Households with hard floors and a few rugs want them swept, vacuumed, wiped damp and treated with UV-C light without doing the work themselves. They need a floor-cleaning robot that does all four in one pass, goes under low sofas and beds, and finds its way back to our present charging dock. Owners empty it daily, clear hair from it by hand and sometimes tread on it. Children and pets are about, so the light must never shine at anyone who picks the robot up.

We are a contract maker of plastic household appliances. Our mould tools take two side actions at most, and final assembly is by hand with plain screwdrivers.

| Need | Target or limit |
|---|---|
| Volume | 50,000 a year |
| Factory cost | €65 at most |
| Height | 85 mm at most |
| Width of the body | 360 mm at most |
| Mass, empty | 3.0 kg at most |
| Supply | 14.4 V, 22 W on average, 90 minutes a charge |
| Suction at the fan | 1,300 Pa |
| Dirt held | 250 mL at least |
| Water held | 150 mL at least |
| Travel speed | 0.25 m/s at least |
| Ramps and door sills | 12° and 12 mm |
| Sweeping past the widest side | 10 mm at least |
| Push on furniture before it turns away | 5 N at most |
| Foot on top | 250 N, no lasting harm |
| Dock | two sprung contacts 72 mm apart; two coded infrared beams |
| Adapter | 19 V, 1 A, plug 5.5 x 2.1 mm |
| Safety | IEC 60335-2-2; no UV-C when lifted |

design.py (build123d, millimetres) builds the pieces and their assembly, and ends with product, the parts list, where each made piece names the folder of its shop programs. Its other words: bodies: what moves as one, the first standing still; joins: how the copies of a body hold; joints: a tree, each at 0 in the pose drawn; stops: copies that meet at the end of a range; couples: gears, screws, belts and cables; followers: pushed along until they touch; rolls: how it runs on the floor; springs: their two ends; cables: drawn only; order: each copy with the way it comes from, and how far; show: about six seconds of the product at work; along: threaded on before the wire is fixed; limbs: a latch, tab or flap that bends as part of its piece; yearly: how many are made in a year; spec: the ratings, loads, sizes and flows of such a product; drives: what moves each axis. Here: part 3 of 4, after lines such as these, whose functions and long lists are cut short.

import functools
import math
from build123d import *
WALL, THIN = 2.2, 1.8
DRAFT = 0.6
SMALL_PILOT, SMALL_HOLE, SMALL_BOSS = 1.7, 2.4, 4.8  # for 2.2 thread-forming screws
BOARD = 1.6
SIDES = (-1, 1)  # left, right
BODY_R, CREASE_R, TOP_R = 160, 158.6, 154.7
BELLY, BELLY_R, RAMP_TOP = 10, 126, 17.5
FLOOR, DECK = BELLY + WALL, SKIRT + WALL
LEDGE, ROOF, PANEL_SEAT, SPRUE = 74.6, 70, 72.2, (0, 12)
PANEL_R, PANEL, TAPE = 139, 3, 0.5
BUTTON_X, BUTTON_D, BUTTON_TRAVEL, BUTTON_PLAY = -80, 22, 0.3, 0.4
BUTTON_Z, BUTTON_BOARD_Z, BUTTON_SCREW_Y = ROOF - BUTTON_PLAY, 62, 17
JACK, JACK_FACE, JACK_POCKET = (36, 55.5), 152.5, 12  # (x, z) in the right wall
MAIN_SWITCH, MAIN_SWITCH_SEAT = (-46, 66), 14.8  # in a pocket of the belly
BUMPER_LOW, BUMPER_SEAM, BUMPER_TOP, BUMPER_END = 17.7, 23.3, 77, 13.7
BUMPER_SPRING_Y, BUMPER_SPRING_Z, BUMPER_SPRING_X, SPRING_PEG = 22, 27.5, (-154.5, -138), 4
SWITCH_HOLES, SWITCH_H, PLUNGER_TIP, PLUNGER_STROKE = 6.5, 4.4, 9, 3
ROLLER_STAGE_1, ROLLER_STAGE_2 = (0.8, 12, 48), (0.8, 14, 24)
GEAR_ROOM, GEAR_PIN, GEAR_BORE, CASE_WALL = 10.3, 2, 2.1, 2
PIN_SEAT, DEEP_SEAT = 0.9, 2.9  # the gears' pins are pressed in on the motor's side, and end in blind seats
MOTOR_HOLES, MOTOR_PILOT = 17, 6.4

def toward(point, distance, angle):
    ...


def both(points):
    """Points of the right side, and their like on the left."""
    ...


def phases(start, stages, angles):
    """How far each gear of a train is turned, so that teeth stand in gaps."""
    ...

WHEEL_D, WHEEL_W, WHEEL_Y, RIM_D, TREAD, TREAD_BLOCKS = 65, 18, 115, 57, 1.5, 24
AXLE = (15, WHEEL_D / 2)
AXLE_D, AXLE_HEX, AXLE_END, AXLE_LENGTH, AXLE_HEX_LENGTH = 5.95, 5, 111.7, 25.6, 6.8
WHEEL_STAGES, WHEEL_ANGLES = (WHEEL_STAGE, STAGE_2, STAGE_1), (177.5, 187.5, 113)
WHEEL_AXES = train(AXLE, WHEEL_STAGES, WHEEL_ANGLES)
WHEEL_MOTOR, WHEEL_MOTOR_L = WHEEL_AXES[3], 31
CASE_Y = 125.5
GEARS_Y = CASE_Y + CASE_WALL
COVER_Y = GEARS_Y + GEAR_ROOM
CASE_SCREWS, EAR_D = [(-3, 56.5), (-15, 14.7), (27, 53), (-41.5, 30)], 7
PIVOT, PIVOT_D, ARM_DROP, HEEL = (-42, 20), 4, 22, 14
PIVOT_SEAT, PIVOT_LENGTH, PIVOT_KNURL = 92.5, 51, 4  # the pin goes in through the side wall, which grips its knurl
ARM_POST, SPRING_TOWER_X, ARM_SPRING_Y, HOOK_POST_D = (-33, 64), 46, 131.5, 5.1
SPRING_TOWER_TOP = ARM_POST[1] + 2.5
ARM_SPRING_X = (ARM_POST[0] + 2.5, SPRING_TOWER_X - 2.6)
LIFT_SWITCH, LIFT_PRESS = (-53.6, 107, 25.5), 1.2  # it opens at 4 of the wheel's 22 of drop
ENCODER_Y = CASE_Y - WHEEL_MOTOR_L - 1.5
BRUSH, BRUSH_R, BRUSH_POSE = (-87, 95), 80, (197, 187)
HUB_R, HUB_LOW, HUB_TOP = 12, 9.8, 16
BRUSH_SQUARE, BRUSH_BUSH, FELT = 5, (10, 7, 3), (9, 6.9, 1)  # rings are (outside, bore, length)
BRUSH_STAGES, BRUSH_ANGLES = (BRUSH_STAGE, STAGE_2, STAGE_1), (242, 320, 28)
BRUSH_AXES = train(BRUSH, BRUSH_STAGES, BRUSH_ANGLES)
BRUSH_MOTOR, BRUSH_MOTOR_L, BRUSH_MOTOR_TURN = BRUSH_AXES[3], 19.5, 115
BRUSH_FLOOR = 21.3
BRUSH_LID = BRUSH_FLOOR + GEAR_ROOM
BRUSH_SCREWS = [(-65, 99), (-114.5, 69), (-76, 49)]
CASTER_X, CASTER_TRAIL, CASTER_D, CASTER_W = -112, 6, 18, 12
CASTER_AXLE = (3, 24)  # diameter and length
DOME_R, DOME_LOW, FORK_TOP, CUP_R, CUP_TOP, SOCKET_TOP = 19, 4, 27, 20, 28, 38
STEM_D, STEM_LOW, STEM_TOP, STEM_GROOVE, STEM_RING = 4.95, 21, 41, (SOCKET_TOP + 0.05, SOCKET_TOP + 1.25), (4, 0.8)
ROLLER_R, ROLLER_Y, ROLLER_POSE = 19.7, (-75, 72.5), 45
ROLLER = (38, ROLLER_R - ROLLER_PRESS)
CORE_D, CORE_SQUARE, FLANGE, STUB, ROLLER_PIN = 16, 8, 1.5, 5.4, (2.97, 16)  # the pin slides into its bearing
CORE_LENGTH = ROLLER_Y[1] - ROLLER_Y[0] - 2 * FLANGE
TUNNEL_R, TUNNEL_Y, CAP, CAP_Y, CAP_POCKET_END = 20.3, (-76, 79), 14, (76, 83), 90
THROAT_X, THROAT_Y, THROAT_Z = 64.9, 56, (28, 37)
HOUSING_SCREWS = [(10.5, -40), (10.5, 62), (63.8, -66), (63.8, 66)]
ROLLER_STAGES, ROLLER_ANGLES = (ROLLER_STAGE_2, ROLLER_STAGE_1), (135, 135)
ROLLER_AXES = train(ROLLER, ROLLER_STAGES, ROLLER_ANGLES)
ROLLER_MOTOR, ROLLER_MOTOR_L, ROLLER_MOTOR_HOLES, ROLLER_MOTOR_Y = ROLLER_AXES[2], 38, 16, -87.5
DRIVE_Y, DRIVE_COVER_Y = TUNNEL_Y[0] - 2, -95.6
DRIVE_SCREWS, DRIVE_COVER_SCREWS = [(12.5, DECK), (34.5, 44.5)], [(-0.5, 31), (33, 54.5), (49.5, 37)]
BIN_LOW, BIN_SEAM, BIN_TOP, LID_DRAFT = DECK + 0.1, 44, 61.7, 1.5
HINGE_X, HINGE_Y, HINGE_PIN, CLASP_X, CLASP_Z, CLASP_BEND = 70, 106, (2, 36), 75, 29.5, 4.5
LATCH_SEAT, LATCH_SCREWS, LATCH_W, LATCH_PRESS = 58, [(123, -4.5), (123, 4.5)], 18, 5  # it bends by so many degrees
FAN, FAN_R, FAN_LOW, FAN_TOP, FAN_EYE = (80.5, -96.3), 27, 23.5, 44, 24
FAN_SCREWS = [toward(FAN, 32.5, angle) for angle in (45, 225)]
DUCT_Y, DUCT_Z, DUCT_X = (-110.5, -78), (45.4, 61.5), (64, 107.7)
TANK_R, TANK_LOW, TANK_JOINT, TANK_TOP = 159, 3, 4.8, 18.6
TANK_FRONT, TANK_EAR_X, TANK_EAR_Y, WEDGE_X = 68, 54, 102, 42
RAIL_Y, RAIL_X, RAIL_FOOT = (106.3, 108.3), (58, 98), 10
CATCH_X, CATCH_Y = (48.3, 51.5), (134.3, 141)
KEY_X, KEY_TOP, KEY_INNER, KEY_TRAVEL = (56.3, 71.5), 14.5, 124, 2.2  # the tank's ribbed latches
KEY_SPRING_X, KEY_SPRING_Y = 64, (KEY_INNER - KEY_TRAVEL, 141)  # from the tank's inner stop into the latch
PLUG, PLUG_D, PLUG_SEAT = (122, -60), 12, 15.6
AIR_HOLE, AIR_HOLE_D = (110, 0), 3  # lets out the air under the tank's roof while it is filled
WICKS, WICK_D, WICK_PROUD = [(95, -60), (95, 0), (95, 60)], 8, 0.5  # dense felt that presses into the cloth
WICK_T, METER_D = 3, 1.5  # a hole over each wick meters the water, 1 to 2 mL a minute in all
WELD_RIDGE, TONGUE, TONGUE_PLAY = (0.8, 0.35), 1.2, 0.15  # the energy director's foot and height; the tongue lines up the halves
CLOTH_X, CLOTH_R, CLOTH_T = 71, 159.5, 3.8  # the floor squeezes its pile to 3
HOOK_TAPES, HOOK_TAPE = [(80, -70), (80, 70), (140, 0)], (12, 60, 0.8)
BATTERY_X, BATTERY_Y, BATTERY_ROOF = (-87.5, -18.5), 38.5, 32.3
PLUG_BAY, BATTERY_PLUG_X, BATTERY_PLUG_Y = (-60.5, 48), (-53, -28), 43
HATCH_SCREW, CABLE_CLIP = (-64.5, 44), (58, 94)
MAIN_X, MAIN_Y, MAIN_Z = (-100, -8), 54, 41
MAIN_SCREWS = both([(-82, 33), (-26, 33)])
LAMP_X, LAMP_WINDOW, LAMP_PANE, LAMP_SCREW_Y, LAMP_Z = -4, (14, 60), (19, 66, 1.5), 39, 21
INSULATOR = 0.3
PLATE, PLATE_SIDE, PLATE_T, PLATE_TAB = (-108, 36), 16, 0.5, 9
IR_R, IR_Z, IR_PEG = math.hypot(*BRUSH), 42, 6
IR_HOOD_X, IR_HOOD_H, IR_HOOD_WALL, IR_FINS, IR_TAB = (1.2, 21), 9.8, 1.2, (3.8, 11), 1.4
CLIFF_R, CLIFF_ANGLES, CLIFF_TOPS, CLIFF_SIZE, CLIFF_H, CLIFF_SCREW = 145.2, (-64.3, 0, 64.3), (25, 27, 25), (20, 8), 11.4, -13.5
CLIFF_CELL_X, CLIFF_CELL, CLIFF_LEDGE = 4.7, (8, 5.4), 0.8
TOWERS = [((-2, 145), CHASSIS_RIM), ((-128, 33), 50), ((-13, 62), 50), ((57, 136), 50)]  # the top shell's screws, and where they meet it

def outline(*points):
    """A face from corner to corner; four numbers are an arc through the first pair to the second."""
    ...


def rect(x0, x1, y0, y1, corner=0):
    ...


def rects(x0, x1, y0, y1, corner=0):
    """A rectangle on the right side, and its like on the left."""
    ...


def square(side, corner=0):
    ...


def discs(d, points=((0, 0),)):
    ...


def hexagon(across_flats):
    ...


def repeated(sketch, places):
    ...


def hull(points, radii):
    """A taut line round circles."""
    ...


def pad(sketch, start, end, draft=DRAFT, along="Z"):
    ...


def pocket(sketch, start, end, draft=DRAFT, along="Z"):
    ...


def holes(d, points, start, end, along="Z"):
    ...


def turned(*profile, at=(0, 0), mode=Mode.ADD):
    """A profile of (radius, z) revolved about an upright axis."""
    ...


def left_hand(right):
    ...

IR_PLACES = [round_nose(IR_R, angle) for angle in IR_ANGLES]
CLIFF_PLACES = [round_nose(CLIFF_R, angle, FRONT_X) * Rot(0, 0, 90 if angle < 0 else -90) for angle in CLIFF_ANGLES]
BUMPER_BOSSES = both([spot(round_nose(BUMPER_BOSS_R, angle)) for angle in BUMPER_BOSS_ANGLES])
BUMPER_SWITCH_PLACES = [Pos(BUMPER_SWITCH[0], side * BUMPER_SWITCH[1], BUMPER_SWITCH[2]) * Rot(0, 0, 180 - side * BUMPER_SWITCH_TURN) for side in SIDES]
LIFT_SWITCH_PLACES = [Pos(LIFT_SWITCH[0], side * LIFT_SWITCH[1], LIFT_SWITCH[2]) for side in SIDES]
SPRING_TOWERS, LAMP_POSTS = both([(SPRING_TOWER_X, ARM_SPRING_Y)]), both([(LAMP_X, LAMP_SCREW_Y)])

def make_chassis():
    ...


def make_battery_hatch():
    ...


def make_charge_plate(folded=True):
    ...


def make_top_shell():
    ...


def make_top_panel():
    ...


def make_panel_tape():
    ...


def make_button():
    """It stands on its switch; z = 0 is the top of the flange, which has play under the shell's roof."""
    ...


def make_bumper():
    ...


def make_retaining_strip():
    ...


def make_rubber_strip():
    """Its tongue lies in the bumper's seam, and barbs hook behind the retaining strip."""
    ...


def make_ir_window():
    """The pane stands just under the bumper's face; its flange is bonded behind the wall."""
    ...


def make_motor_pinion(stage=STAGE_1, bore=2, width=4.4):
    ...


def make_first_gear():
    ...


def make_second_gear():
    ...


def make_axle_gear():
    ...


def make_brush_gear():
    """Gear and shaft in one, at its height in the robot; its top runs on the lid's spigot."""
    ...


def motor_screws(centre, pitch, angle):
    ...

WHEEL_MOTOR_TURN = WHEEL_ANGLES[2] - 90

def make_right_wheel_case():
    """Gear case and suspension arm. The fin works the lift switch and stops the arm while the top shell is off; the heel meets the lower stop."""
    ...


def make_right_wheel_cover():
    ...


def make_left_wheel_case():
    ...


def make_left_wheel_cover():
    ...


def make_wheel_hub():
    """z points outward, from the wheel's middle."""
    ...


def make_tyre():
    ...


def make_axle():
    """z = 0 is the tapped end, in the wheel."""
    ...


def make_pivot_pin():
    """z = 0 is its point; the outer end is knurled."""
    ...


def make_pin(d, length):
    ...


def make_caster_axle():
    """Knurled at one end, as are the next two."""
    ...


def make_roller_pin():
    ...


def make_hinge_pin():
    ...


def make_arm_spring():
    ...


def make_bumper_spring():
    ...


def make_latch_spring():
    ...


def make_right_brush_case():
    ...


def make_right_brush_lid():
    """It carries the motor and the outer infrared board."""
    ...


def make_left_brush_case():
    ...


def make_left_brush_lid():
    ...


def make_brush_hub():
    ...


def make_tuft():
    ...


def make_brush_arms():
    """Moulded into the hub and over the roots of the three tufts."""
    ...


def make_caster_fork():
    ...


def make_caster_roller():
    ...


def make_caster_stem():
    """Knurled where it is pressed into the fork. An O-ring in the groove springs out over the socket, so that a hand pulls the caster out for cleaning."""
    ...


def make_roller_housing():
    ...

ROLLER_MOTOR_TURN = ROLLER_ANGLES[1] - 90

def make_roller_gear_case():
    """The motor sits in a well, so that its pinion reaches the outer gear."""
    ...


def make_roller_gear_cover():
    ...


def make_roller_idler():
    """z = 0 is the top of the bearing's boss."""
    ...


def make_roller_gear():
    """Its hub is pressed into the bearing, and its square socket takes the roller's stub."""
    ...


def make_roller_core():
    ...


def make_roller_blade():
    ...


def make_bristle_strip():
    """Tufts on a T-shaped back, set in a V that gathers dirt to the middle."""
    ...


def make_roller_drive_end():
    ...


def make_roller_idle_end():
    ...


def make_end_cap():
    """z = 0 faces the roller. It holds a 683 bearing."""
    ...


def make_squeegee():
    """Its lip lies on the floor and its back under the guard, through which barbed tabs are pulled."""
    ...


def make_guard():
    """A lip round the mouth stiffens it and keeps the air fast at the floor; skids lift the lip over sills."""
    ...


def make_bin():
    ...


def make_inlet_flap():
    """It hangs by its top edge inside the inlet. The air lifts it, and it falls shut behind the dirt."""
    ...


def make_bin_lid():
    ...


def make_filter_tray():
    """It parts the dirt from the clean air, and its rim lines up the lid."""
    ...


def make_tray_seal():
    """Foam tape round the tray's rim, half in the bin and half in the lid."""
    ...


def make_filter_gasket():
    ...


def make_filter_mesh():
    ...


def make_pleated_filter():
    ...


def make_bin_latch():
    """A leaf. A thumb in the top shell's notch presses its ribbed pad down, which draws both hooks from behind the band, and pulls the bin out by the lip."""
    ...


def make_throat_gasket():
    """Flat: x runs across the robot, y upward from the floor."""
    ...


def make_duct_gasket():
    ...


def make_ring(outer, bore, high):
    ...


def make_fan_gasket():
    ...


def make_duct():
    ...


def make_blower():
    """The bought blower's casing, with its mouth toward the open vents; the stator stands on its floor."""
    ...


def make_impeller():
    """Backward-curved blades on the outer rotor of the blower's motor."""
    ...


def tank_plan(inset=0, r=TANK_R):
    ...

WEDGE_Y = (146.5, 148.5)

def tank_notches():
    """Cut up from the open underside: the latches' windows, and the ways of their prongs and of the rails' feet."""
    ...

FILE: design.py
@functools.cache
def make_tank():
    """The middle holds the water; the two dry ears hold the latches and ride on the chassis' rails."""
    roof = TANK_TOP - THIN
    with BuildPart() as tank:
        pad(tank_plan(), TANK_JOINT, TANK_TOP)
        pocket(tank_plan(THIN), TANK_JOINT, roof)
        inside = tank_plan(THIN / 2)
        pad((rects(TANK_FRONT, 170, TANK_EAR_Y - 0.4, TANK_EAR_Y + 0.7) + rects(85, 135, 29.5, 30.5)) & inside, TANK_JOINT, roof + 0.5, -DRAFT)
        # guides and inner stop of each latch
        pad((rects(KEY_X[1] + 0.2, KEY_X[1] + 1.8, KEY_INNER - 4, 136) + rects(KEY_X[0] - 1, KEY_X[1] + 1, KEY_INNER - KEY_TRAVEL - 1.6, KEY_INNER - KEY_TRAVEL)) & inside, TANK_JOINT, roof + 0.5, -DRAFT)
        pad(rects(KEY_SPRING_X - 0.8, KEY_SPRING_X + 0.8, KEY_INNER - 3, 142), KEY_TOP + 0.2, roof + 0.5, 0)
        pad(discs(PLUG_D + 15, [PLUG]), roof + 0.5, PLUG_SEAT - 1.6)
        pad(discs(PLUG_D + 3.4, [PLUG]), PLUG_SEAT - 1, PLUG_SEAT - 4, 0)
        holes(PLUG_D + 11.4, [PLUG], PLUG_SEAT, TANK_TOP)
        holes(PLUG_D, [PLUG], PLUG_SEAT - 4, PLUG_SEAT)
        holes(AIR_HOLE_D, [AIR_HOLE], roof, TANK_TOP)
        add(tank_notches(), mode=Mode.SUBTRACT)
        pocket(rects(TANK_EAR_X - 1, RAIL_X[1], RAIL_Y[0] - 0.35, RAIL_Y[1] + 0.35), roof - 0.1, TANK_TOP, 0)
        # thumb scoops over the latches, and the wedges that lift the corners over sills
        pocket((discs(2 * TANK_R + 4) - discs(2 * TANK_R - 2)) & rects(KEY_X[0] + 1, KEY_X[1] - 3, 130, 160), TANK_TOP - 2.8, TANK_TOP, 0)
        for side in SIDES:
            pad(outline((WEDGE_X, 15), (TANK_EAR_X - 0.5, TANK_JOINT), (TANK_EAR_X + 0.8, TANK_JOINT), (TANK_EAR_X + 0.8, 16.5), (WEDGE_X, 15.8)), side * WEDGE_Y[0], side * WEDGE_Y[1], 0, "Y")
    return tank.part


def weld_seam():
    """The energy director's foot, under the middle of the tank's walls."""
    half, middle = WELD_RIDGE[0] / 2, THIN / 2
    rim = tank_plan(middle - half) - tank_plan(middle + half) - rects(0, KEY_X[1] + 1, TANK_EAR_Y + 3, 170)
    return rim + (rects(TANK_FRONT + middle, 170, TANK_EAR_Y + 0.15 - half, TANK_EAR_Y + 0.15 + half) & tank_plan(middle))


def tank_water(inset):
    """The water's room, inside its walls."""
    return tank_plan(THIN + inset) & rect(0, 200, 0.4 + inset - TANK_EAR_Y, TANK_EAR_Y - 0.4 - inset)

@functools.cache
def make_tank_base(welded=True):
    """It is moulded with a ridge, which melts in the weld and fills the gap round the tongue."""
    with BuildPart() as base:
        pad(tank_plan(0, BODY_R), TANK_LOW, TANK_JOINT, 0)
        pad(tank_water(0 if welded else TONGUE_PLAY) - tank_water(TONGUE_PLAY + TONGUE), TANK_JOINT, TANK_JOINT + TONGUE, 0)
        if not welded:
            pad(weld_seam(), TANK_JOINT, TANK_JOINT + WELD_RIDGE[1], 45)
        roof = TANK_LOW - WICK_PROUD + WICK_T
        pad(discs(WICK_D + 3, WICKS), TANK_JOINT, roof + 1.2, 0)
        holes(WICK_D - 0.6, WICKS, TANK_LOW, roof)
        holes(METER_D, WICKS, roof, roof + 2)
        pocket(repeated(rect(-HOOK_TAPE[0] / 2 - 0.3, HOOK_TAPE[0] / 2 + 0.3, -HOOK_TAPE[1] / 2 - 0.3, HOOK_TAPE[1] / 2 + 0.3), HOOK_TAPES), TANK_LOW, TANK_LOW + HOOK_TAPE[2], 0)
    return base.part


@functools.cache
def make_right_tank_latch():
    """A ribbed key with a tunnel for its spring, and a prong whose barb hooks ahead of the chassis' catch."""
    (x0, x1), low, prong, face = KEY_X, TANK_JOINT + 0.1, CATCH_Y[0] - 0.2, discs(2 * TANK_R + 0.4)
    hook = CATCH_X[0] - 0.4
    barb = outline((x0 + 1, prong - 3), (x0 + 1, prong), (hook, prong), (hook, prong + 1.7), (hook - 1, prong + 1.7), (hook - 5.1, prong - 0.9), (hook - 5.1, prong - 3))
    ribs = discs(1.6, [toward((0, 0), TANK_R, math.degrees(math.acos(x / TANK_R))) for x in (59, 61.5, 64, 66.5)])
    with BuildPart() as latch:
        pad((rect(x0, x1, KEY_INNER, 160) & face) + barb + ribs, low, KEY_TOP)
        pocket(rect(KEY_SPRING_X - 3, KEY_SPRING_X + 3, KEY_INNER - 1, KEY_SPRING_Y[1] + 0.03), low, low + 5.9)
        pocket(rect(KEY_SPRING_X - 3, KEY_SPRING_X + 3, KEY_INNER + 1.6, KEY_SPRING_Y[1] - 0.2) - rect(KEY_SPRING_X - 1, KEY_SPRING_X + 1, 0, 200), low + 5, KEY_TOP - 1.8)
        sides = rect(x0 + 1.5, KEY_SPRING_X - 4.3, KEY_INNER + 1.6, 160) + rect(KEY_SPRING_X + 4.3, x1 - 1.5, KEY_INNER + 1.6, 160) + rect(x0 + 1.5, x1 - 1.5, KEY_SPRING_Y[1] + 1.5, 160)
        pocket(sides & discs(2 * TANK_R - 3.2), low, KEY_TOP - 1.8)
    return latch.part


def make_left_tank_latch():
    return left_hand(make_right_tank_latch())


def make_fill_plug():
    """z = 0 is its seat. The pinhole lets air in as the wicks draw water."""
    r = PLUG_D / 2
    with BuildPart() as plug:
        turned((0.65, 2), (r + 4.6, 2), (r + 5, 1.6), (r + 5, 0), (r + 0.3, 0), (r + 0.3, -3.2), (r - 0.5, -4.4), (r - 1.8, -4.4), (r - 1.9, 0), (0.65, 0))
    return plug.part


def make_wick():
    with BuildPart() as wick:
        pad(discs(WICK_D), 0, WICK_T, 0)
    return wick.part


def make_hook_tape():
    with BuildPart() as tape:
        pad(rect(-HOOK_TAPE[0] / 2, HOOK_TAPE[0] / 2, -HOOK_TAPE[1] / 2, HOOK_TAPE[1] / 2), 0, HOOK_TAPE[2], 0)
    return tape.part


def make_cloth():
    with BuildPart() as cloth:
        with BuildSketch() as plan:
            Circle(CLOTH_R)
            split(bisect_by=Plane.YZ.offset(CLOTH_X))
            fillet(plan.vertices().group_by(Axis.X)[0], 5)
        extrude(amount=CLOTH_T)
    return cloth.part


# ================================================================ lamp, sensors and boards
def lamp_rect(width, length, corner=0):
    return rect(-width / 2, width / 2, -length / 2, length / 2, corner)


def make_quartz_pane():
    with BuildPart() as pane:
        pad(lamp_rect(*LAMP_PANE[:2]), 0, LAMP_PANE[2], 0)
    return pane.part


def make_lamp_gasket():
    with BuildPart() as gasket:
        pad(lamp_rect(LAMP_PANE[0] + 1, LAMP_PANE[1] + 1, 1) - lamp_rect(*LAMP_WINDOW, 1), 0, 1, 0)
    return gasket.part


def make_reflector():
    """A plated funnel that holds the pane down; z = 0 is its top, under the lamp board."""
    deep = FLOOR + LAMP_PANE[2] + 0.7 - LAMP_Z
    with BuildPart() as reflector:
        pad(lamp_rect(LAMP_WINDOW[0] + 3.6, LAMP_WINDOW[1] + 3.6, 1.5), 0, deep)
        pad(lamp_rect(8, 2 * LAMP_SCREW_Y + 7, 3), 0, -THIN, 0)
        pocket(lamp_rect(*LAMP_WINDOW), deep, 0, 16)
        holes(SMALL_HOLE, both([(0, LAMP_SCREW_Y)]), 0, -THIN)
    return reflector.part


def make_lamp_insulator():
    """It keeps the reflector's plating off the lamp board."""
    with BuildPart() as insulator:
        pad(lamp_rect(LAMP_WINDOW[0] + 4, 2 * LAMP_SCREW_Y + 8, 2) - lamp_rect(LAMP_WINDOW[0] - 5, LAMP_WINDOW[1] - 5, 1), 0, INSULATOR, 0)
        holes(SMALL_HOLE, both([(0, LAMP_SCREW_Y)]), 0, INSULATOR)
    return insulator.part


CLIFF_CELLS = [(way * CLIFF_CELL_X, 0) for way in SIDES]


def cliff_cell(inset=0):
    return lamp_rect(CLIFF_CELL[0] - 2 * inset, CLIFF_CELL[1] - 2 * inset, 0.5)


def make_cliff_hood():
    """Two opaque cells, for the emitter and the receiver, each with a window of its own; z = 0 is its top, under the board."""
    (long, wide), deep = CLIFF_SIZE, -CLIFF_H
    with BuildPart() as hood:
        pad(rect(-long / 2, long / 2, -wide / 2, wide / 2, 1), 0, deep)
        pad(hull([(CLIFF_SCREW, 0), (1 - long / 2, 0)], [2.8, 3]), 0, -THIN, 0)
        pocket(repeated(cliff_cell(), CLIFF_CELLS), 0, deep + CLIFF_LEDGE)
        pocket(repeated(cliff_cell(0.7), CLIFF_CELLS), deep + CLIFF_LEDGE, deep, 0)
        holes(SMALL_HOLE, [(CLIFF_SCREW, 0)], 0, -THIN)
    return hood.part


def make_cliff_window():
    """Its rim is bonded to the cell's ledge, and its face lies flush with the hood's."""
    with BuildPart() as window:
        pad(cliff_cell(0.75), 0, CLIFF_LEDGE, 0)
        pad(cliff_cell(0.17), CLIFF_LEDGE, CLIFF_LEDGE + 1, 0)
    return window.part


def ir_cells():
    (rear, front), (fin, outer), wall = IR_HOOD_X, IR_FINS, IR_HOOD_WALL
    return rect(rear + wall, front + 5, -fin, fin) + rects(rear + wall, front + 5, fin + wall, outer)


def make_ir_hood():
    """Three black tunnels on an infrared board. The middle one narrows the receiver's view to 19 degrees each way, and the dock's two coded beams give the centre line."""
    (rear, front), (fin, outer), wall = IR_HOOD_X, IR_FINS, IR_HOOD_WALL
    with BuildPart() as hood:
        pad(rect(rear, front, -outer - wall, outer + wall), 0, IR_HOOD_H)
        pocket(rect(0, rear + wall + 0.2, -fin, fin), 0, IR_HOOD_H, -DRAFT)
        pad(rect(-2.8, rear + wall, -IR_PEG - 2, IR_PEG + 2, 1), 0, IR_TAB, 0)
        pocket(ir_cells(), 0, IR_HOOD_H - wall)
        holes(SMALL_HOLE, [(0, 0)], 0, IR_TAB)
        holes(2, both([(0, IR_PEG)]), 0, IR_TAB)
    return hood.part


def make_board(shape, screws=(), others=()):
    with BuildPart() as board:
        pad(shape, 0, BOARD, 0)
        for d, points in ((SMALL_HOLE, screws), *others):
            if points:
                holes(d, points, 0, BOARD)
    return board.part


def make_main_board():
    return make_board(rect(*MAIN_X, -MAIN_Y, MAIN_Y, 4), MAIN_SCREWS)


def make_ir_board():
    """x points outward, through the window."""
    return make_board(rect(-10, 11, -12, 12, 2), [(0, 0)], [(2, both([(0, IR_PEG)]))])


def make_cliff_board():
    return make_board(rect(CLIFF_SCREW - 3.4, CLIFF_SIZE[0] / 2 - 0.6, -3.7, 3.7, 2), [(CLIFF_SCREW, 0)])


def make_lamp_board():
    """It is fitted with its LEDs downward."""
    return make_board(lamp_rect(LAMP_WINDOW[0] + 4, 2 * LAMP_SCREW_Y + 8, 2), both([(0, LAMP_SCREW_Y)]))


def make_button_board():
    return make_board(rect(-14, 24, -BUTTON_SCREW_Y - 4, BUTTON_SCREW_Y + 4, 2), both([(0, BUTTON_SCREW_Y)]))


ENCODER_TABS = [(-9, 0), (9, 0)]


def make_encoder_board():
    """It is soldered to the motor's two tabs."""
    return make_board(rect(-12, 12, -11.5, 19, 4), (), [(4, [(0, 0)]), (2, ENCODER_TABS)])


# ================================================================ bought parts
def make_motor(d, length, shaft, pitch, pilot=MOTOR_PILOT, tabs=ENCODER_TABS):
    """A can motor's fixed part; z = 0 is its face, with two M2.5 holes."""
    with BuildPart() as motor:
        turned((0, 1.8), (pilot / 2, 1.8), (pilot / 2, 0), (d / 2 - 0.8, 0), (d / 2, -0.8), (d / 2, 0.5 - length), (d / 2 - 0.5, -length), (4, -length), (4, -length - 1.5), (0, -length - 1.5))
        pad(discs(1.9, tabs), -length, -length - 3.6, 0)
        holes(shaft + 0.04, [(0, 0)], 2, -length - 2)
        holes(d - 6, [(0, 0)], -5, 5 - length)
        holes(2.5, motor_screws((0, 0), pitch, 0), 0, -4)
    return motor.part


def make_rotor(d, length, shaft, front, back):
    with BuildPart() as rotor:
        pad(discs(shaft), -length - back, front, 0)
        pad(discs(d - 6.8), -5.1, 5.1 - length, 0)
    return rotor.part


def make_battery():
    """Four 18650 cells side by side in a sleeve, with the protection board along one end."""
    pitch, (x0, x1) = 18.7, BATTERY_X
    with BuildPart() as pack:
        pad(discs(19, [(pitch * (k - 1.5), 0) for k in range(4)]) + rect(-1.5 * pitch, 1.5 * pitch, -7, 7), x0 + 0.5, x1 - 3, 0, "X")
        pad(rect(-30, 30, -7, 7), x1 - 3, x1 - 0.5, 0, "X")
    return pack.part


def make_switch_body():
    """Its plunger points to +x."""
    with BuildPart() as body:
        pad(rect(-4, 4, -6.4, 6.4, 0.5), 0, SWITCH_H, 0)
        pad(repeated(rect(-7, -4, -0.4, 0.4), [(0, -5), (0, 0), (0, 5)]), 1.6, 2.6, 0)
        holes(2.3, both([(0, SWITCH_HOLES / 2)]), 0, SWITCH_H)
        holes(2.65, [(0, SWITCH_H / 2)], 4, 2 - PLUNGER_STROKE, "X")
    return body.part


def make_switch_plunger():
    with BuildPart() as plunger:
        pad(discs(2.6, [(0, SWITCH_H / 2)]), 2, PLUNGER_TIP, 0, "X")
        chamfer(plunger.faces().sort_by(Axis.X)[-1].edges(), 0.6)
    return plunger.part


def make_tact_switch():
    with BuildPart() as body:
        pad(square(6), 0, 3.5, 0)
        holes(3.55, [(0, 0)], 3.5, 2 - BUTTON_TRAVEL)
    return body.part


def make_tact_plunger():
    with BuildPart() as plunger:
        pad(discs(3.5), 2, 5, 0)
    return plunger.part


def make_rocker_switch():
    with BuildPart() as switch:
        pad(rect(-10.5, 10.5, -7.5, 7.5), 0, 2, 0)
        pad(rect(-9.5, 9.5, -6.35, 6.35), 0, -11, 0)
        pad(repeated(rect(-0.4, 0.4, -2.4, 2.4), [(-3.5, 0), (3.5, 0)]), -11, -17.1, 0)
        pad(outline((-7.85, 2), (8.3, 2), (8.3, 5.1), (0, 3.2), (-8.3, 2.6)), -5, 5, 0, "Y")
    return switch.part


def make_jack():
    with BuildPart() as jack:
        turned((0, -13), (3.25, -13), (3.25, -8), (4, -8), (4, 0), (5, 0), (5, 2), (2.85, 2), (2.85, -7), (1, -7), (1, 1), (0, 1))
    return jack.part


def make_nut(across_flats, bore, high):
    with BuildPart() as nut:
        pad(hexagon(across_flats) - discs(bore), 0, high, 0)
    return nut.part


def make_screw(d, length, head, high, point):
    """A pan or wafer head with a cross recess; z = 0 is the face that bears."""
    tip = d * 0.1 if point > 1 else d / 2 - point
    with BuildPart() as screw:
        turned((0, -length), (tip, -length), (d / 2, point - length), (d / 2, 0), (head / 2, 0), (head / 2, high * 0.55), (head * 0.32, high), (0, high))
        pocket(rect(-d / 2, d / 2, -d / 9, d / 9) + rect(-d / 9, d / 9, -d / 2, d / 2), high, high * 0.4, 0)
    return screw.part


def make_o_ring(bore, cord):
    with BuildPart() as ring:
        Torus((bore + cord) / 2, cord / 2)
    return ring.part


def make_battery_plug():
    """Plug and socket, latched together."""
    (x0, x1), y = BATTERY_PLUG_X, BATTERY_PLUG_Y
    with BuildPart() as plug:
        pad(rect(x0, x1, y - 4.8, y + 4.8, 0.5), FLOOR, FLOOR + 5.4, 0)
        pad(rect(x0 + 4, x0 + 15, y - 2, y + 2), FLOOR + 5.4, FLOOR + 7.4, 0)
    return plug.part


def make_cable_clip():
    """z = 0 is its adhesive face."""
    with BuildPart() as clip:
        pad(square(10, 1), 0, -1, 0)
        pad(rect(-3.6, 3.6, -5, -1) - rect(-2.6, 2.6, -4, -1) - rect(2, 4, -1.9, -1), -3, 3, 0, "Y")
    return clip.part

# ================================================================ assembly
def across(side, point, y, turn=0):
    """A place on a cross axis at (x, z), with its z pointing out to that side; turn counts from +x toward +z."""
    return Pos(point[0], side * y, point[1]) * Rot(-90 * side, 0, 0) * Rot(0, 0, -side * turn)


def hanging(side, point, z, turn=0):
    """A place in a side drive, with its z pointing down; turn counts as on the right side."""
    return Pos(point[0], side * point[1], z) * Rot(0, 0, side * turn) * FLIP


FLIP = Rot(180, 0, 0)
WHEEL_TURNS = phases(0, WHEEL_STAGES, WHEEL_ANGLES)
BRUSH_TURNS = {side: phases(side * pose, BRUSH_STAGES, BRUSH_ANGLES) for side, pose in zip(SIDES, BRUSH_POSE)}
ROLLER_TURNS = phases(ROLLER_POSE, ROLLER_STAGES, ROLLER_ANGLES)
BRUSH_PLACES = [Pos(BRUSH[0], side * BRUSH[1]) * Rot(0, 0, pose) for side, pose in zip(SIDES, BRUSH_POSE)]
ENCODER_PLACES = [across(-side, WHEEL_MOTOR, -ENCODER_Y, WHEEL_MOTOR_TURN + 90 - 90 * side) for side in SIDES]
CLIFF_SEATS = [place * Pos(0, 0, top) for place, top in zip(CLIFF_PLACES, CLIFF_TOPS)]
BEARING_Y = CASE_WALL - DRIVE_Y
CASTER = Pos(CASTER_X, 0)

if __name__ == "__main__":
    short_screw, small_screw = make_screw(2.2, 6.5, 4.2, 1.83, 1.76), make_screw(2.2, 9.5, 4.2, 1.83, 1.76)
    large_screw, long_screw = make_screw(2.9, 9.5, 5.5, 2.41, 2.32), make_screw(2.9, 13, 5.5, 2.41, 2.32)
    motor_screw, wheel_screw, washer = make_screw(2.5, 5, 5, 2.1, 0.3), make_screw(3, 8, 5.6, 2.4, 0.36), make_ring(7, 3.2, 0.5)
    low_screw, hatch_screw = make_screw(2.2, 9.5, 4.2, 0.8, 1.76), make_screw(2.9, 9.5, 5.5, 1, 2.32)
    pinion, first_gear, second_gear, first_pin, second_pin = make_motor_pinion(), make_first_gear(), make_second_gear(), make_pin(GEAR_PIN, 12), make_pin(GEAR_PIN, 14)
    wheel_motor, wheel_rotor = make_motor(24.4, WHEEL_MOTOR_L, 2, MOTOR_HOLES), make_rotor(24.4, WHEEL_MOTOR_L, 2, 7.8, 7.5)
    brush_motor, brush_rotor = make_motor(32, BRUSH_MOTOR_L, 2, MOTOR_HOLES), make_rotor(32, BRUSH_MOTOR_L, 2, 7.8, 1)
    encoder_board, magnet, axle, axle_gear, pivot_pin = make_encoder_board(), make_ring(12, 1.98, 2), make_axle(), make_axle_gear(), make_pivot_pin()
    inner_bush, outer_bush, brush_bush, felt = make_ring(9, 6, 6), make_ring(9, 6, 4), make_ring(*BRUSH_BUSH), make_ring(*FELT)
    hub, tyre, arm_spring, bumper_spring, latch_spring = make_wheel_hub(), make_tyre(), make_arm_spring(), make_bumper_spring(), make_latch_spring()
    brush_gear, brush_hub, brush_arms, tuft = make_brush_gear(), make_brush_hub(), make_brush_arms(), make_tuft()
    switch, plunger, plate, hood, cliff_board, ir_board = make_switch_body(), make_switch_plunger(), make_charge_plate(), make_cliff_hood(), make_cliff_board(), make_ir_board()
    blade, bristles, wick, hook_tape, fan_washer = make_roller_blade(), make_bristle_strip(), make_wick(), make_hook_tape(), make_ring(9, 3.2, 1.5)
    cliff_window, ir_hood = make_cliff_window(), make_ir_hood()
    core_place = across(1, ROLLER, ROLLER_Y[0] + FLANGE, ROLLER_POSE)
    assembly = Compound(children=[
        Pos() * make_chassis(),  # Chassis-1
        Pos() * make_top_shell(),  # Top shell-1
        Pos(0, 0, PANEL_SEAT) * make_panel_tape(),  # Panel tape-1
        Pos(0, 0, PANEL_SEAT + TAPE) * make_top_panel(),  # Top panel-1
        *[Pos(x, y, top - 2) * FLIP * large_screw for at, top in TOWERS for x, y in both([at])],  # Shell screw
        Pos(BUTTON_X, 0, BUTTON_Z) * make_button(),  # Button-1
        Pos(BUTTON_X, 0, BUTTON_BOARD_Z) * make_button_board(),  # Button board-1
        Pos(BUTTON_X, 0, BUTTON_BOARD_Z + BOARD) * make_tact_switch(),  # Button switch-1
        Pos(BUTTON_X, 0, BUTTON_BOARD_Z + BOARD) * make_tact_plunger(),  # Button switch plunger-1
        *[Pos(BUTTON_X, side * BUTTON_SCREW_Y, BUTTON_BOARD_Z) * FLIP * short_screw for side in SIDES],  # Button board screw
        Pos(*MAIN_SWITCH, MAIN_SWITCH_SEAT) * Rot(0, 0, 90) * FLIP * make_rocker_switch(),  # Main switch-1
        across(1, JACK, JACK_FACE) * make_jack(),  # Charge jack-1
        across(1, JACK, JACK_FACE - THIN - 2.12) * make_nut(11, 8, 2),  # Jack nut-1
        Pos(*CABLE_CLIP, ROOF) * make_cable_clip(),  # Cable clip-1
        # bumper
        Pos() * make_bumper(),  # Bumper-1
        Pos() * make_ir_window(),  # Infrared window-1
        Pos() * make_rubber_strip(),  # Rubber strip-1
        Pos() * make_retaining_strip(),  # Retaining strip-1
        *[Pos(x, y, BUMPER_LOW + 0.9) * FLIP * low_screw for x, y in BUMPER_BOSSES],  # Bumper screw
        *[Pos(BUMPER_SPRING_X[0], side * BUMPER_SPRING_Y, BUMPER_SPRING_Z) * Rot(0, 90, 0) * bumper_spring for side in SIDES],  # Bumper spring
        *[place * switch for place in BUMPER_SWITCH_PLACES],  # Bumper switch
        *[place * plunger for place in BUMPER_SWITCH_PLACES],  # Bumper switch plunger
        *[place * switch for place in LIFT_SWITCH_PLACES],  # Lift switch
        *[place * Pos(-LIFT_PRESS, 0) * plunger for place in LIFT_SWITCH_PLACES],  # Lift switch plunger
        *[place * Pos(0, SWITCH_HOLES / 2, SWITCH_H) * small_screw for place in BUMPER_SWITCH_PLACES + LIFT_SWITCH_PLACES],  # Switch screw
        # wheel modules
        Pos() * make_left_wheel_case(),  # Left wheel case-1
        Pos() * make_right_wheel_case(),  # Right wheel case-1
        Pos() * make_left_wheel_cover(),  # Left wheel cover-1
        Pos() * make_right_wheel_cover(),  # Right wheel cover-1
        *[across(side, at, COVER_Y - 0.2) * short_screw for side in SIDES for at in CASE_SCREWS],  # Case screw
        *[across(side, WHEEL_MOTOR, CASE_Y, WHEEL_MOTOR_TURN) * wheel_motor for side in SIDES],  # Wheel motor
        *[across(side, WHEEL_MOTOR, CASE_Y) * wheel_rotor for side in SIDES],  # Wheel motor rotor
        *[across(side, at, GEARS_Y) * motor_screw for side in SIDES for at in motor_screws(WHEEL_MOTOR, MOTOR_HOLES, WHEEL_MOTOR_TURN)],  # Wheel motor screw
        *[place * encoder_board for place in ENCODER_PLACES],  # Encoder board
        *[across(side, WHEEL_MOTOR, ENCODER_Y - BOARD - 4.2) * magnet for side in SIDES],  # Encoder magnet
        *[across(side, WHEEL_MOTOR, GEARS_Y + 1.2, WHEEL_TURNS[3]) * pinion for side in SIDES],  # Motor pinion
        *[across(side, WHEEL_AXES[2], GEARS_Y, WHEEL_TURNS[2]) * first_gear for side in SIDES],  # First gear
        *[across(side, WHEEL_AXES[1], GEARS_Y, WHEEL_TURNS[1]) * second_gear for side in SIDES],  # Second gear
        *[across(side, WHEEL_AXES[2], GEARS_Y - PIN_SEAT) * first_pin for side in SIDES],  # First gear pin
        *[across(side, WHEEL_AXES[1], GEARS_Y - DEEP_SEAT) * second_pin for side in SIDES],  # Second gear pin
        *[across(side, AXLE, GEARS_Y) * axle_gear for side in SIDES],  # Axle gear
        *[across(side, AXLE, AXLE_END) * axle for side in SIDES],  # Axle
        *[across(side, AXLE, GEARS_Y - 6) * inner_bush for side in SIDES],  # Inner axle bush
        *[across(side, AXLE, COVER_Y - 4) * outer_bush for side in SIDES],  # Outer axle bush
        *[across(side, AXLE, WHEEL_Y) * hub for side in SIDES],  # Wheel hub
        *[across(side, AXLE, WHEEL_Y) * tyre for side in SIDES],  # Tyre
        *[across(side, AXLE, AXLE_END - WALL - 0.5) * washer for side in SIDES],  # Wheel washer
        *[across(side, AXLE, AXLE_END - WALL - 0.5) * FLIP * wheel_screw for side in SIDES],  # Wheel screw
        *[across(side, PIVOT, PIVOT_SEAT) * pivot_pin for side in SIDES],  # Pivot pin
        *[Pos(ARM_SPRING_X[0], side * ARM_SPRING_Y, ARM_POST[1]) * Rot(0, 90, 0) * arm_spring for side in SIDES],  # Suspension spring
        *[across(side, ARM_POST, ARM_SPRING_Y + 4) * washer for side in SIDES],  # Spring washer
        *[Pos(x, y, SPRING_TOWER_TOP) * washer for x, y in SPRING_TOWERS],  # Tower washer
        *[across(side, ARM_POST, ARM_SPRING_Y + 4.5) * short_screw for side in SIDES],  # Spring screw
        *[Pos(x, y, SPRING_TOWER_TOP + 0.5) * short_screw for x, y in SPRING_TOWERS],  # Tower screw
        # side brushes
        Pos() * make_left_brush_case(),  # Left brush case-1
        Pos() * make_right_brush_case(),  # Right brush case-1
        Pos() * make_left_brush_lid(),  # Left brush lid-1
        Pos() * make_right_brush_lid(),  # Right brush lid-1
        *[Pos(x, y, BRUSH_LID + CASE_WALL) * long_screw for x, y in both(BRUSH_SCREWS)],  # Brush drive screw
        *[hanging(side, BRUSH_MOTOR, BRUSH_LID + CASE_WALL, BRUSH_MOTOR_TURN) * brush_motor for side in SIDES],  # Brush motor
        *[hanging(side, BRUSH_MOTOR, BRUSH_LID + CASE_WALL) * brush_rotor for side in SIDES],  # Brush motor rotor
        *[hanging(side, at, BRUSH_LID) * motor_screw for side in SIDES for at in motor_screws(BRUSH_MOTOR, MOTOR_HOLES, BRUSH_MOTOR_TURN)],  # Brush motor screw
        *[hanging(side, BRUSH_MOTOR, BRUSH_LID - 1.2, BRUSH_TURNS[side][3]) * pinion for side in SIDES],  # Motor pinion
        *[hanging(side, BRUSH_AXES[2], BRUSH_LID, BRUSH_TURNS[side][2]) * first_gear for side in SIDES],  # First gear
        *[hanging(side, BRUSH_AXES[1], BRUSH_LID, BRUSH_TURNS[side][1]) * second_gear for side in SIDES],  # Second gear
        *[hanging(side, BRUSH_AXES[2], BRUSH_LID + PIN_SEAT) * first_pin for side in SIDES],  # First gear pin
        *[hanging(side, BRUSH_AXES[1], BRUSH_LID + DEEP_SEAT) * second_pin for side in SIDES],  # Second gear pin
        *[place * brush_gear for place in BRUSH_PLACES],  # Brush gear
        *[Pos(x, y, BRUSH_FLOOR - BRUSH_BUSH[2]) * brush_bush for x, y in both([BRUSH])],  # Brush bush
        *[Pos(x, y, BRUSH_FLOOR - BRUSH_BUSH[2] - FELT[2]) * felt for x, y in both([BRUSH])],  # Felt washer
        *[place * brush_hub for place in BRUSH_PLACES],  # Brush hub
        *[place * brush_arms for place in BRUSH_PLACES],  # Brush arms
        *[place * Rot(0, 0, 120 * k) * tuft for place in BRUSH_PLACES for k in range(3)],  # Bristle tuft
        *[place * Pos(0, 0, HUB_LOW + 1.9) * FLIP * short_screw for place in BRUSH_PLACES],  # Brush screw
        # caster
        CASTER * make_caster_fork(),  # Caster fork-1
        CASTER * make_caster_stem(),  # Caster stem-1
        across(1, (CASTER_X + CASTER_TRAIL, CASTER_D / 2), 0) * make_caster_roller(),  # Caster roller-1
        across(-1, (CASTER_X + CASTER_TRAIL, CASTER_D / 2), -CASTER_AXLE[1] / 2) * make_caster_axle(),  # Caster axle-1
        CASTER * Pos(0, 0, FORK_TOP) * make_ring(10, 5.3, 1),  # Caster washer-1
        CASTER * Pos(0, 0, sum(STEM_GROOVE) / 2) * make_o_ring(*STEM_RING),  # Caster ring-1
        # roller module
        Pos() * make_roller_housing(),  # Roller housing-1
        *[Pos(x, y, DECK + 2) * large_screw for x, y in HOUSING_SCREWS],  # Housing screw
        Pos() * make_roller_gear_case(),  # Roller gear case-1
        Pos() * make_roller_gear_cover(),  # Roller gear cover-1
        *[across(-1, at, BEARING_Y) * large_screw for at in DRIVE_SCREWS],  # Roller case screw
        *[across(-1, at, CASE_WALL - DRIVE_COVER_Y) * short_screw for at in DRIVE_COVER_SCREWS],  # Roller cover screw
        across(-1, ROLLER_MOTOR, -ROLLER_MOTOR_Y, ROLLER_MOTOR_TURN) * make_motor(27.7, ROLLER_MOTOR_L, 2.3, ROLLER_MOTOR_HOLES, 10),  # Roller motor-1
        across(-1, ROLLER_MOTOR, -ROLLER_MOTOR_Y) * make_rotor(27.7, ROLLER_MOTOR_L, 2.3, 7.6, 1),  # Roller motor rotor-1
        *[across(-1, at, CASE_WALL - ROLLER_MOTOR_Y) * motor_screw for at in motor_screws(ROLLER_MOTOR, ROLLER_MOTOR_HOLES, ROLLER_MOTOR_TURN)],  # Roller motor screw
        across(-1, ROLLER_MOTOR, 4.2 - ROLLER_MOTOR_Y, ROLLER_TURNS[2]) * make_motor_pinion(ROLLER_STAGE_1, 2.3, 3.5),  # Roller pinion-1
        across(-1, ROLLER_AXES[1], BEARING_Y + 5, ROLLER_TURNS[1]) * make_roller_idler(),  # Roller idler gear-1
        across(-1, ROLLER_AXES[1], 1 - DRIVE_Y) * make_pin(3, 18),  # Idler pin-1
        across(-1, ROLLER, BEARING_Y + 5, ROLLER_POSE) * make_roller_gear(),  # Roller gear-1
        across(-1, ROLLER, BEARING_Y) * make_ring(19, 13, 5),  # Drive bearing outer ring-1
        across(-1, ROLLER, BEARING_Y) * make_ring(12.9, 10, 5),  # Drive bearing inner ring-1
        core_place * make_roller_core(),  # Roller core-1
        *[core_place * Rot(0, 0, turn) * blade for turn in (0, 180)],  # Roller blade
        *[core_place * Rot(0, 0, turn) * bristles for turn in (90, 270)],  # Bristle strip
        core_place * make_roller_drive_end(),  # Roller drive end-1
        core_place * Pos(0, 0, CORE_LENGTH) * FLIP * make_roller_idle_end(),  # Roller idle end-1
        across(1, ROLLER, CAP_Y[0] - 12.5) * make_roller_pin(),  # Roller pin-1

        across(1, ROLLER, CAP_Y[0]) * make_ring(7, 4.4, 3),  # Cap bearing outer ring-1
        across(1, ROLLER, CAP_Y[0]) * make_ring(4.3, 3, 3),  # Cap bearing inner ring-1
        across(1, ROLLER, CAP_Y[0]) * make_end_cap(),  # Roller end cap-1
        Pos() * make_guard(),  # Roller guard-1
        Pos() * make_squeegee(),  # Squeegee-1
        # air path
        Plane.YZ.offset(THROAT_X).location * make_throat_gasket(),  # Throat gasket-1
        Pos() * make_bin(),  # Bin-1
        Pos() * make_inlet_flap(),  # Inlet flap-1
        Pos() * make_bin_lid(),  # Bin lid-1
        Pos(HINGE_X, HINGE_Y, BIN_SEAM) * Rot(0, 90, 0) * make_hinge_pin(),  # Bin hinge pin-1
        Pos() * make_filter_tray(),  # Filter tray-1
        Pos() * make_tray_seal(),  # Tray seal-1
        Pos() * make_filter_mesh(),  # Filter mesh-1
        Pos() * make_filter_gasket(),  # Filter gasket-1
        Pos() * make_pleated_filter(),  # Pleated filter-1
        Pos() * make_bin_latch(),  # Bin latch-1
        *[Pos(x, y, LATCH_SEAT + 1.6) * short_screw for x, y in LATCH_SCREWS],  # Bin latch screw
        Plane.YZ.offset(DUCT_X[1]).location * make_duct_gasket(),  # Duct gasket-1
        Pos() * make_duct(),  # Fan duct-1
        Pos(*FAN, FAN_TOP) * make_fan_gasket(),  # Fan gasket-1
        Pos() * make_blower(),  # Suction fan-1
        Pos(*FAN) * make_impeller(),  # Fan impeller-1
        *[Pos(x, y, FAN_TOP - 3.5) * fan_washer for x, y in FAN_SCREWS],  # Fan mount
        *[Pos(x, y, DUCT_Z[0] + 1.6) * long_screw for x, y in FAN_SCREWS],  # Fan screw
        # tank and cloth
        Pos() * make_tank(),  # Water tank-1
        Pos() * make_tank_base(),  # Tank base-1
        Pos() * make_left_tank_latch(),  # Left tank latch-1
        Pos() * make_right_tank_latch(),  # Right tank latch-1
        *[across(side, (KEY_SPRING_X, TANK_JOINT + 2.9), KEY_SPRING_Y[0]) * latch_spring for side in SIDES],  # Tank latch spring
        Pos(*PLUG, PLUG_SEAT) * make_fill_plug(),  # Fill plug-1
        *[Pos(x, y, TANK_LOW - WICK_PROUD) * wick for x, y in WICKS],  # Wick
        *[Pos(x, y, TANK_LOW) * hook_tape for x, y in HOOK_TAPES],  # Hook and loop tape
        Pos() * make_cloth(),  # Mop cloth-1
        # supply, lamp, sensors and boards
        Pos(0, 0, FLOOR + 0.8 + 9.5) * make_battery(),  # Battery pack-1
        Pos() * make_battery_plug(),  # Battery plug-1
        Pos() * make_battery_hatch(),  # Battery hatch-1
        *[Pos(x, y, BELLY + 1) * FLIP * hatch_screw for x, y in both([HATCH_SCREW])],  # Hatch screw
        *[Pos(x, y, BELLY - PLATE_T) * plate for x, y in both([PLATE])],  # Charge plate
        Pos(0, 0, MAIN_Z) * make_main_board(),  # Main board-1
        *[Pos(x, y, MAIN_Z + BOARD) * short_screw for x, y in MAIN_SCREWS],  # Main board screw
        Pos(LAMP_X, 0, FLOOR) * make_quartz_pane(),  # Quartz window-1
        Pos(LAMP_X, 0, FLOOR + LAMP_PANE[2]) * make_lamp_gasket(),  # Lamp gasket-1
        Pos(LAMP_X, 0, LAMP_Z) * make_reflector(),  # Lamp reflector-1
        Pos(LAMP_X, 0, LAMP_Z) * make_lamp_insulator(),  # Lamp insulator-1
        Pos(LAMP_X, 0, LAMP_Z + INSULATOR + BOARD) * FLIP * make_lamp_board(),  # UV-C lamp board-1
        *[Pos(LAMP_X, side * LAMP_SCREW_Y, LAMP_Z + INSULATOR + BOARD) * small_screw for side in SIDES],  # Lamp screw
        *[place * hood for place in CLIFF_SEATS],  # Cliff sensor hood
        *[place * Pos(*cell, -CLIFF_H) * cliff_window for place in CLIFF_SEATS for cell in CLIFF_CELLS],  # Cliff sensor window
        *[place * Pos(0, 0, BOARD) * FLIP * cliff_board for place in CLIFF_SEATS],  # Cliff sensor board
        *[place * Pos(CLIFF_SCREW, 0, BOARD) * small_screw for place in CLIFF_SEATS],  # Cliff sensor screw
        *[place * Pos(0, 0, IR_Z) * ir_board for place in IR_PLACES],  # Infrared board
        *[place * Pos(0, 0, IR_Z + BOARD) * ir_hood for place in IR_PLACES],  # Infrared hood
        *[place * Pos(0, 0, IR_Z + BOARD + IR_TAB) * small_screw for place in IR_PLACES],  # Infrared board screw
    ])


# ================================================================ product
def made(material, finish, folder=None, **more):
    return {"material": material, "finish": finish, "folder": folder, **more}


def bought(name, finish=None, material=None, grams=None, **more):
    return {key: value for key, value in dict(bought=name, finish=finish, material=material, grams=grams, **more).items() if value is not None}


def copies(name, *numbers):
    return [f"{name}-{k}" for k in numbers]


def first(name, count):
    return copies(name, *range(1, count + 1))


def put(what, way=None, travel=40, **more):
    what = [what] if isinstance(what, str) else what
    return {"put": what, **({"from": list(way), "travel": travel} if way else {}), **more}


def group(name, *steps):
    return {"group": name, "steps": list(steps)}


def joint(name, kind, on, at, axis, span=None, moves=None, **more):
    return {"name": name, "type": kind, "on": on, "moves": moves or name, "at": list(at), "axis": list(axis), **({"range": list(span)} if span else {}), **more}


def motor_threads(pitch):
    return [{"male": False, "d": 2.5, "pitch": 0.45, "from": [x, y, 0], "to": [x, y, -4]} for x, y in motor_screws((0, 0), pitch, 0)]


def low_head(d, length, pitch):
    thread = {"male": True, "d": d, "pitch": -pitch, "from": [0, 0, 0], "to": [0, 0, -length]}
    return bought(f"wafer-head thread-forming screw {d} x {length} for plastics, cross recess", "blackened steel", "mild steel S235", threads=[thread])


UP, DOWN, AHEAD, BEHIND, LEFT, RIGHT = (0, 0, 1), (0, 0, -1), (-1, 0, 0), (1, 0, 0), (0, -1, 0), (0, 1, 0)
BLACK, GLOSS, SMOKED, TINTED, BLUE, WHITE = "#141416 plastic", "#0b0b0d plastic", "#4a4747 smoked plastic", "#2a2828 clear plastic", "#45a9dc plastic", "#eeeae0 plastic"
WHEEL_MOTOR_NAME = "brushed DC motor 370, 12 V 3 W, 5000 rpm, 4.5 mN m, with suppressor and rear shaft for the encoder"
BRUSH_MOTOR_NAME = "brushed DC motor 500 flat can, 12 V 1.5 W, 6600 rpm, 1.5 mN m, with suppressor"
ROLLER_MOTOR_NAME = "brushed DC motor 385, 14.4 V 7 W, 7900 rpm, 8 mN m, with suppressor"
FAN_NAME = "brushless fan motor in its blower casing, 14.4 V 18 W, 18000 rpm, 1300 Pa, with driver and speed wire"
SWITCH_NAME, TACT_NAME = "sprung plunger microswitch 30 V 1 A, 3 mm stroke, switching at 0.7 mm", "tactile push switch 6 x 6 x 5, 12 V 50 mA, with snap dome spring"

pieces = {
    "Chassis": made("ABS", BLACK), "Top shell": made("ABS", GLOSS), "Panel tape": made("foam", "black foam"),
    "Top panel": bought("toughened glass disc 278 x 3, black on the back, cut to size", "#08080a paint", "glass", 452),
    "Button": made("PC", TINTED), "Button board": made("FR4", "green"),
    "Button switch": bought(TACT_NAME, "black plastic", grams=0.2), "Button switch plunger": bought(TACT_NAME, "black plastic", grams=0.05),
    "Main switch": bought("SWITCH rocker", "black plastic"), "Charge jack": bought("JACK 5.5x2.1", "black plastic"),
    "Jack nut": bought("panel nut M8 x 1, 11 across flats", "nickel", "brass C360", 0.8, threads=[{"male": False, "d": 8, "pitch": 1, "from": [0, 0, 0], "to": [0, 0, 2]}]),
    "Bumper": made("ABS", "#1c1c1e plastic"), "Infrared window": made("PC", "#030304 plastic"), "Rubber strip": made("TPE", "#38383a rubber"), "Retaining strip": made("ABS", BLACK),
    **{f"{name} spring": made("stainless steel 304", "stainless steel") for name in ("Bumper", "Suspension", "Tank latch")},
    **{f"{where} switch": bought(SWITCH_NAME, "black plastic", grams=0.8) for where in ("Bumper", "Lift")},
    **{f"{where} switch plunger": bought(SWITCH_NAME, "red plastic", grams=0.05) for where in ("Bumper", "Lift")},
    **{f"{side} {name}": made(material, BLACK) for side in ("Left", "Right") for name, material in (("wheel case", "PC-ABS"), ("wheel cover", "PC-ABS"), ("brush case", "ABS"), ("brush lid", "PA6"))},
    "Wheel motor": bought(WHEEL_MOTOR_NAME, "zinc steel", grams=36, threads=motor_threads(MOTOR_HOLES)), "Wheel motor rotor": bought(WHEEL_MOTOR_NAME, "steel", grams=17),
    "Brush motor": bought(BRUSH_MOTOR_NAME, "zinc steel", grams=31, threads=motor_threads(MOTOR_HOLES)), "Brush motor rotor": bought(BRUSH_MOTOR_NAME, "steel", grams=14),
    "Roller motor": bought(ROLLER_MOTOR_NAME, "zinc steel", grams=50, threads=motor_threads(ROLLER_MOTOR_HOLES)), "Roller motor rotor": bought(ROLLER_MOTOR_NAME, "steel", grams=26),
    "Motor pinion": bought("brass motor pinion, module 0.5, 12 teeth, 2 mm bore", "brass", "brass C360"), "Roller pinion": bought("brass motor pinion, module 0.8, 12 teeth, 2.3 mm bore", "brass", "brass C360"),
    "Encoder board": made("FR4", "green"), "Encoder magnet": bought("encoder magnet ring 12 x 2 x 2, 12 poles", "dark grey plastic", grams=0.8),
    "First gear": made("acetal (POM)", WHITE), "Second gear": made("PA6", WHITE), "Axle gear": made("acetal (POM)", WHITE), "Brush gear": made("acetal (POM)", WHITE),
    "Roller idler gear": made("PA6", WHITE), "Roller gear": made("acetal (POM)", WHITE),
    "First gear pin": bought("ISO2338 2x12"), "Second gear pin": bought("ISO2338 2x14"), "Idler pin": bought("ISO2338 3x18"),
    "Axle": made("cold-heading steel C10C", "nickel", threads=[{"male": False, "d": 3, "pitch": 0.5, "from": [0, 0, 0], "to": [0, 0, 6.5]}]),
    **{name: made("cold-heading steel C10C", "nickel") for name in ("Pivot pin", "Caster stem", "Caster axle", "Roller pin", "Bin hinge pin")},
    **{name: bought(f"sintered bronze bush {size}", "bronze", "sintered bronze") for name, size in (("Inner axle bush", "6 x 9 x 6"), ("Outer axle bush", "6 x 9 x 4"), ("Brush bush", "7 x 10 x 3"))},
    "Wheel hub": made("ABS", BLACK), "Tyre": made("TPE", "#1e1e20 rubber"),
    **{f"{name} washer": bought("ISO7089 M3") for name in ("Wheel", "Spring", "Tower")},
    "Felt washer": bought("felt washer 7 x 9 x 1", "grey felt", "felt"), "Fan mount": bought("rubber washer 3.2 x 9 x 1.5", "black rubber", "rubber"),
    "Brush hub": made("PP", BLUE), "Brush arms": made("TPE", "#1e1a1a rubber"), "Bristle tuft": bought("tuft of 0.15 nylon bristles, 65 long", "#161616 plastic", "PA6", 0.5, flexible=True),
    "Caster fork": made("acetal (POM)", "#3a93c2 plastic"), "Caster roller": made("PA6", BLACK), "Caster washer": bought("NYLON M5"), "Caster ring": bought("ORING 4x0.8"),
    "Roller housing": made("ABS", BLACK), "Roller gear case": made("ABS", BLACK), "Roller gear cover": made("ABS", BLACK),
    **{f"{name} bearing {ring} ring": bought(size) for name, size in (("Drive", "BEARING 6800"), ("Cap", "BEARING 683")) for ring in ("outer", "inner")},
    "Roller core": made("ABS", BLACK), "Roller blade": made("rubber", "#2a2a2c rubber"), "Bristle strip": bought("nylon strip brush on a T back, 14 high, cut to length", "#161616 plastic", "PA6", 2.5, flexible=True),
    "Roller drive end": made("acetal (POM)", BLUE), "Roller idle end": made("acetal (POM)", BLUE), "Roller end cap": made("acetal (POM)", BLUE),
    "Roller guard": made("ABS", BLACK), "Squeegee": made("TPE", "black rubber"), "Inlet flap": made("rubber", "black rubber"),
    **{name: made("foam", "dark grey foam") for name in ("Throat gasket", "Filter gasket", "Duct gasket", "Fan gasket", "Lamp gasket")},
    "Tray seal": bought("self-adhesive EPDM foam tape 6 x 1.5, cut to length", "#3f9fae foam", "foam"),
    "Bin": made("PC", SMOKED), "Bin lid": made("PC", TINTED), "Filter tray": made("ABS", "#3f9fae plastic"), "Bin latch": made("acetal (POM)", BLACK, flexible=True),
    "Filter mesh": made("fabric", "white fabric"), "Pleated filter": bought("pleated HEPA filter 146 x 38 x 7", "white paper", "card", 7),
    "Fan duct": made("ABS", BLACK), "Suction fan": bought(FAN_NAME, BLACK, grams=52), "Fan impeller": bought(FAN_NAME, BLACK, grams=24),
    "Water tank": made("ABS", SMOKED), "Tank base": made("ABS", SMOKED, set=True), "Left tank latch": made("acetal (POM)", "#2c2c2e plastic"), "Right tank latch": made("acetal (POM)", "#2c2c2e plastic"),  # the tank's ABS is the clear grade, MABS
    "Fill plug": made("silicone", "grey rubber"), "Wick": made("felt", "white felt"), "Mop cloth": made("fabric", "#7fb2d2 fabric"),
    "Hook and loop tape": bought("hook and loop tape 12 x 60, hook side self-adhesive", "white fabric", "fabric", 0.4),
    "Battery pack": bought("lithium-ion battery pack 4S1P 18650, 14.4 V 2.6 Ah, with protection board and thermistor", "#2a62b8 plastic", grams=200),
    "Battery plug": bought("latching wire-to-wire connector, 3 poles at 3 mm, 5 A", "black plastic", grams=1.5), "Cable clip": bought("self-adhesive cable clip 10 x 10", "white plastic", "PA6"),
    "Battery hatch": made("ABS", BLACK), "Charge plate": made("brass C260", "nickel", set=True), "Main board": made("FR4", "green"),
    "Quartz window": bought("fused quartz pane 66 x 19 x 1.5", "clear", "glass", 4), "Lamp reflector": made("ABS", "chrome"), "UV-C lamp board": made("FR4", "white", "lamp_board"),
    "Lamp insulator": made("PET", "clear"), "Cliff sensor hood": made("ABS", BLACK), "Infrared hood": made("ABS", BLACK),
    "Cliff sensor window": made("PC", "#26141a clear plastic"), "Cliff sensor board": made("FR4", "green"), "Infrared board": made("FR4", "green"),
    **{f"{name} screw": bought("TAPPING 2.2x6.5") for name in ("Button board", "Case", "Spring", "Tower", "Brush", "Roller cover", "Bin latch", "Main board")},
    **{f"{name} screw": bought("TAPPING 2.2x9.5", "blackened steel") for name in ("Switch", "Lamp", "Cliff sensor", "Infrared board")},
    **{f"{name} screw": bought("TAPPING 2.9x9.5", "blackened steel") for name in ("Shell", "Housing", "Roller case")},
    "Bumper screw": low_head(2.2, 9.5, 0.8), "Hatch screw": low_head(2.9, 9.5, 1.1),
    **{f"{name} screw": bought("TAPPING 2.9x13") for name in ("Brush drive", "Fan")},
    **{f"{name} motor screw": bought("ISO7045 M2.5x5 with nylon patch") for name in ("Wheel", "Brush", "Roller")},
    "Wheel screw": bought("ISO7045 M3x8 with nylon patch"),
}
for name, piece in pieces.items():
    if "folder" in piece:
        piece["folder"] = piece["folder"] or name.lower().replace(" ", "_")

roller_parts = ["Roller core-1", *first("Roller blade", 2), *first("Bristle strip", 2), "Roller drive end-1", "Roller idle end-1", "Roller pin-1", "Cap bearing inner ring-1"]
bodies = {
    "frame": ["Chassis-1"],
    "bumper": ["Bumper-1", "Infrared window-1", "Rubber strip-1", "Retaining strip-1", *first("Bumper screw", 6)],
    "caster swivel": ["Caster fork-1", "Caster stem-1", "Caster axle-1", "Caster washer-1", "Caster ring-1"], "caster roller": ["Caster roller-1"],
    "roller": ["Roller gear-1", "Drive bearing inner ring-1", *roller_parts], "roller idler": ["Roller idler gear-1"], "roller motor": ["Roller motor rotor-1", "Roller pinion-1"],
    "fan": ["Fan impeller-1"], "button": ["Button-1", "Button switch plunger-1"],
    "bin": ["Bin-1", "Inlet flap-1", "Bin hinge pin-1", "Filter tray-1", "Tray seal-1", "Filter mesh-1", "Filter gasket-1", "Pleated filter-1"], "bin lid": ["Bin lid-1", "Bin latch-1", *first("Bin latch screw", 2)],
    "tank": ["Water tank-1", "Tank base-1", "Fill plug-1", *first("Wick", 3), *first("Hook and loop tape", 3), "Mop cloth-1", *first("Tank latch spring", 2)],
}
roller_idler_at, roller_motor_at = [(x, -90, z) for x, z in ROLLER_AXES[1:]]
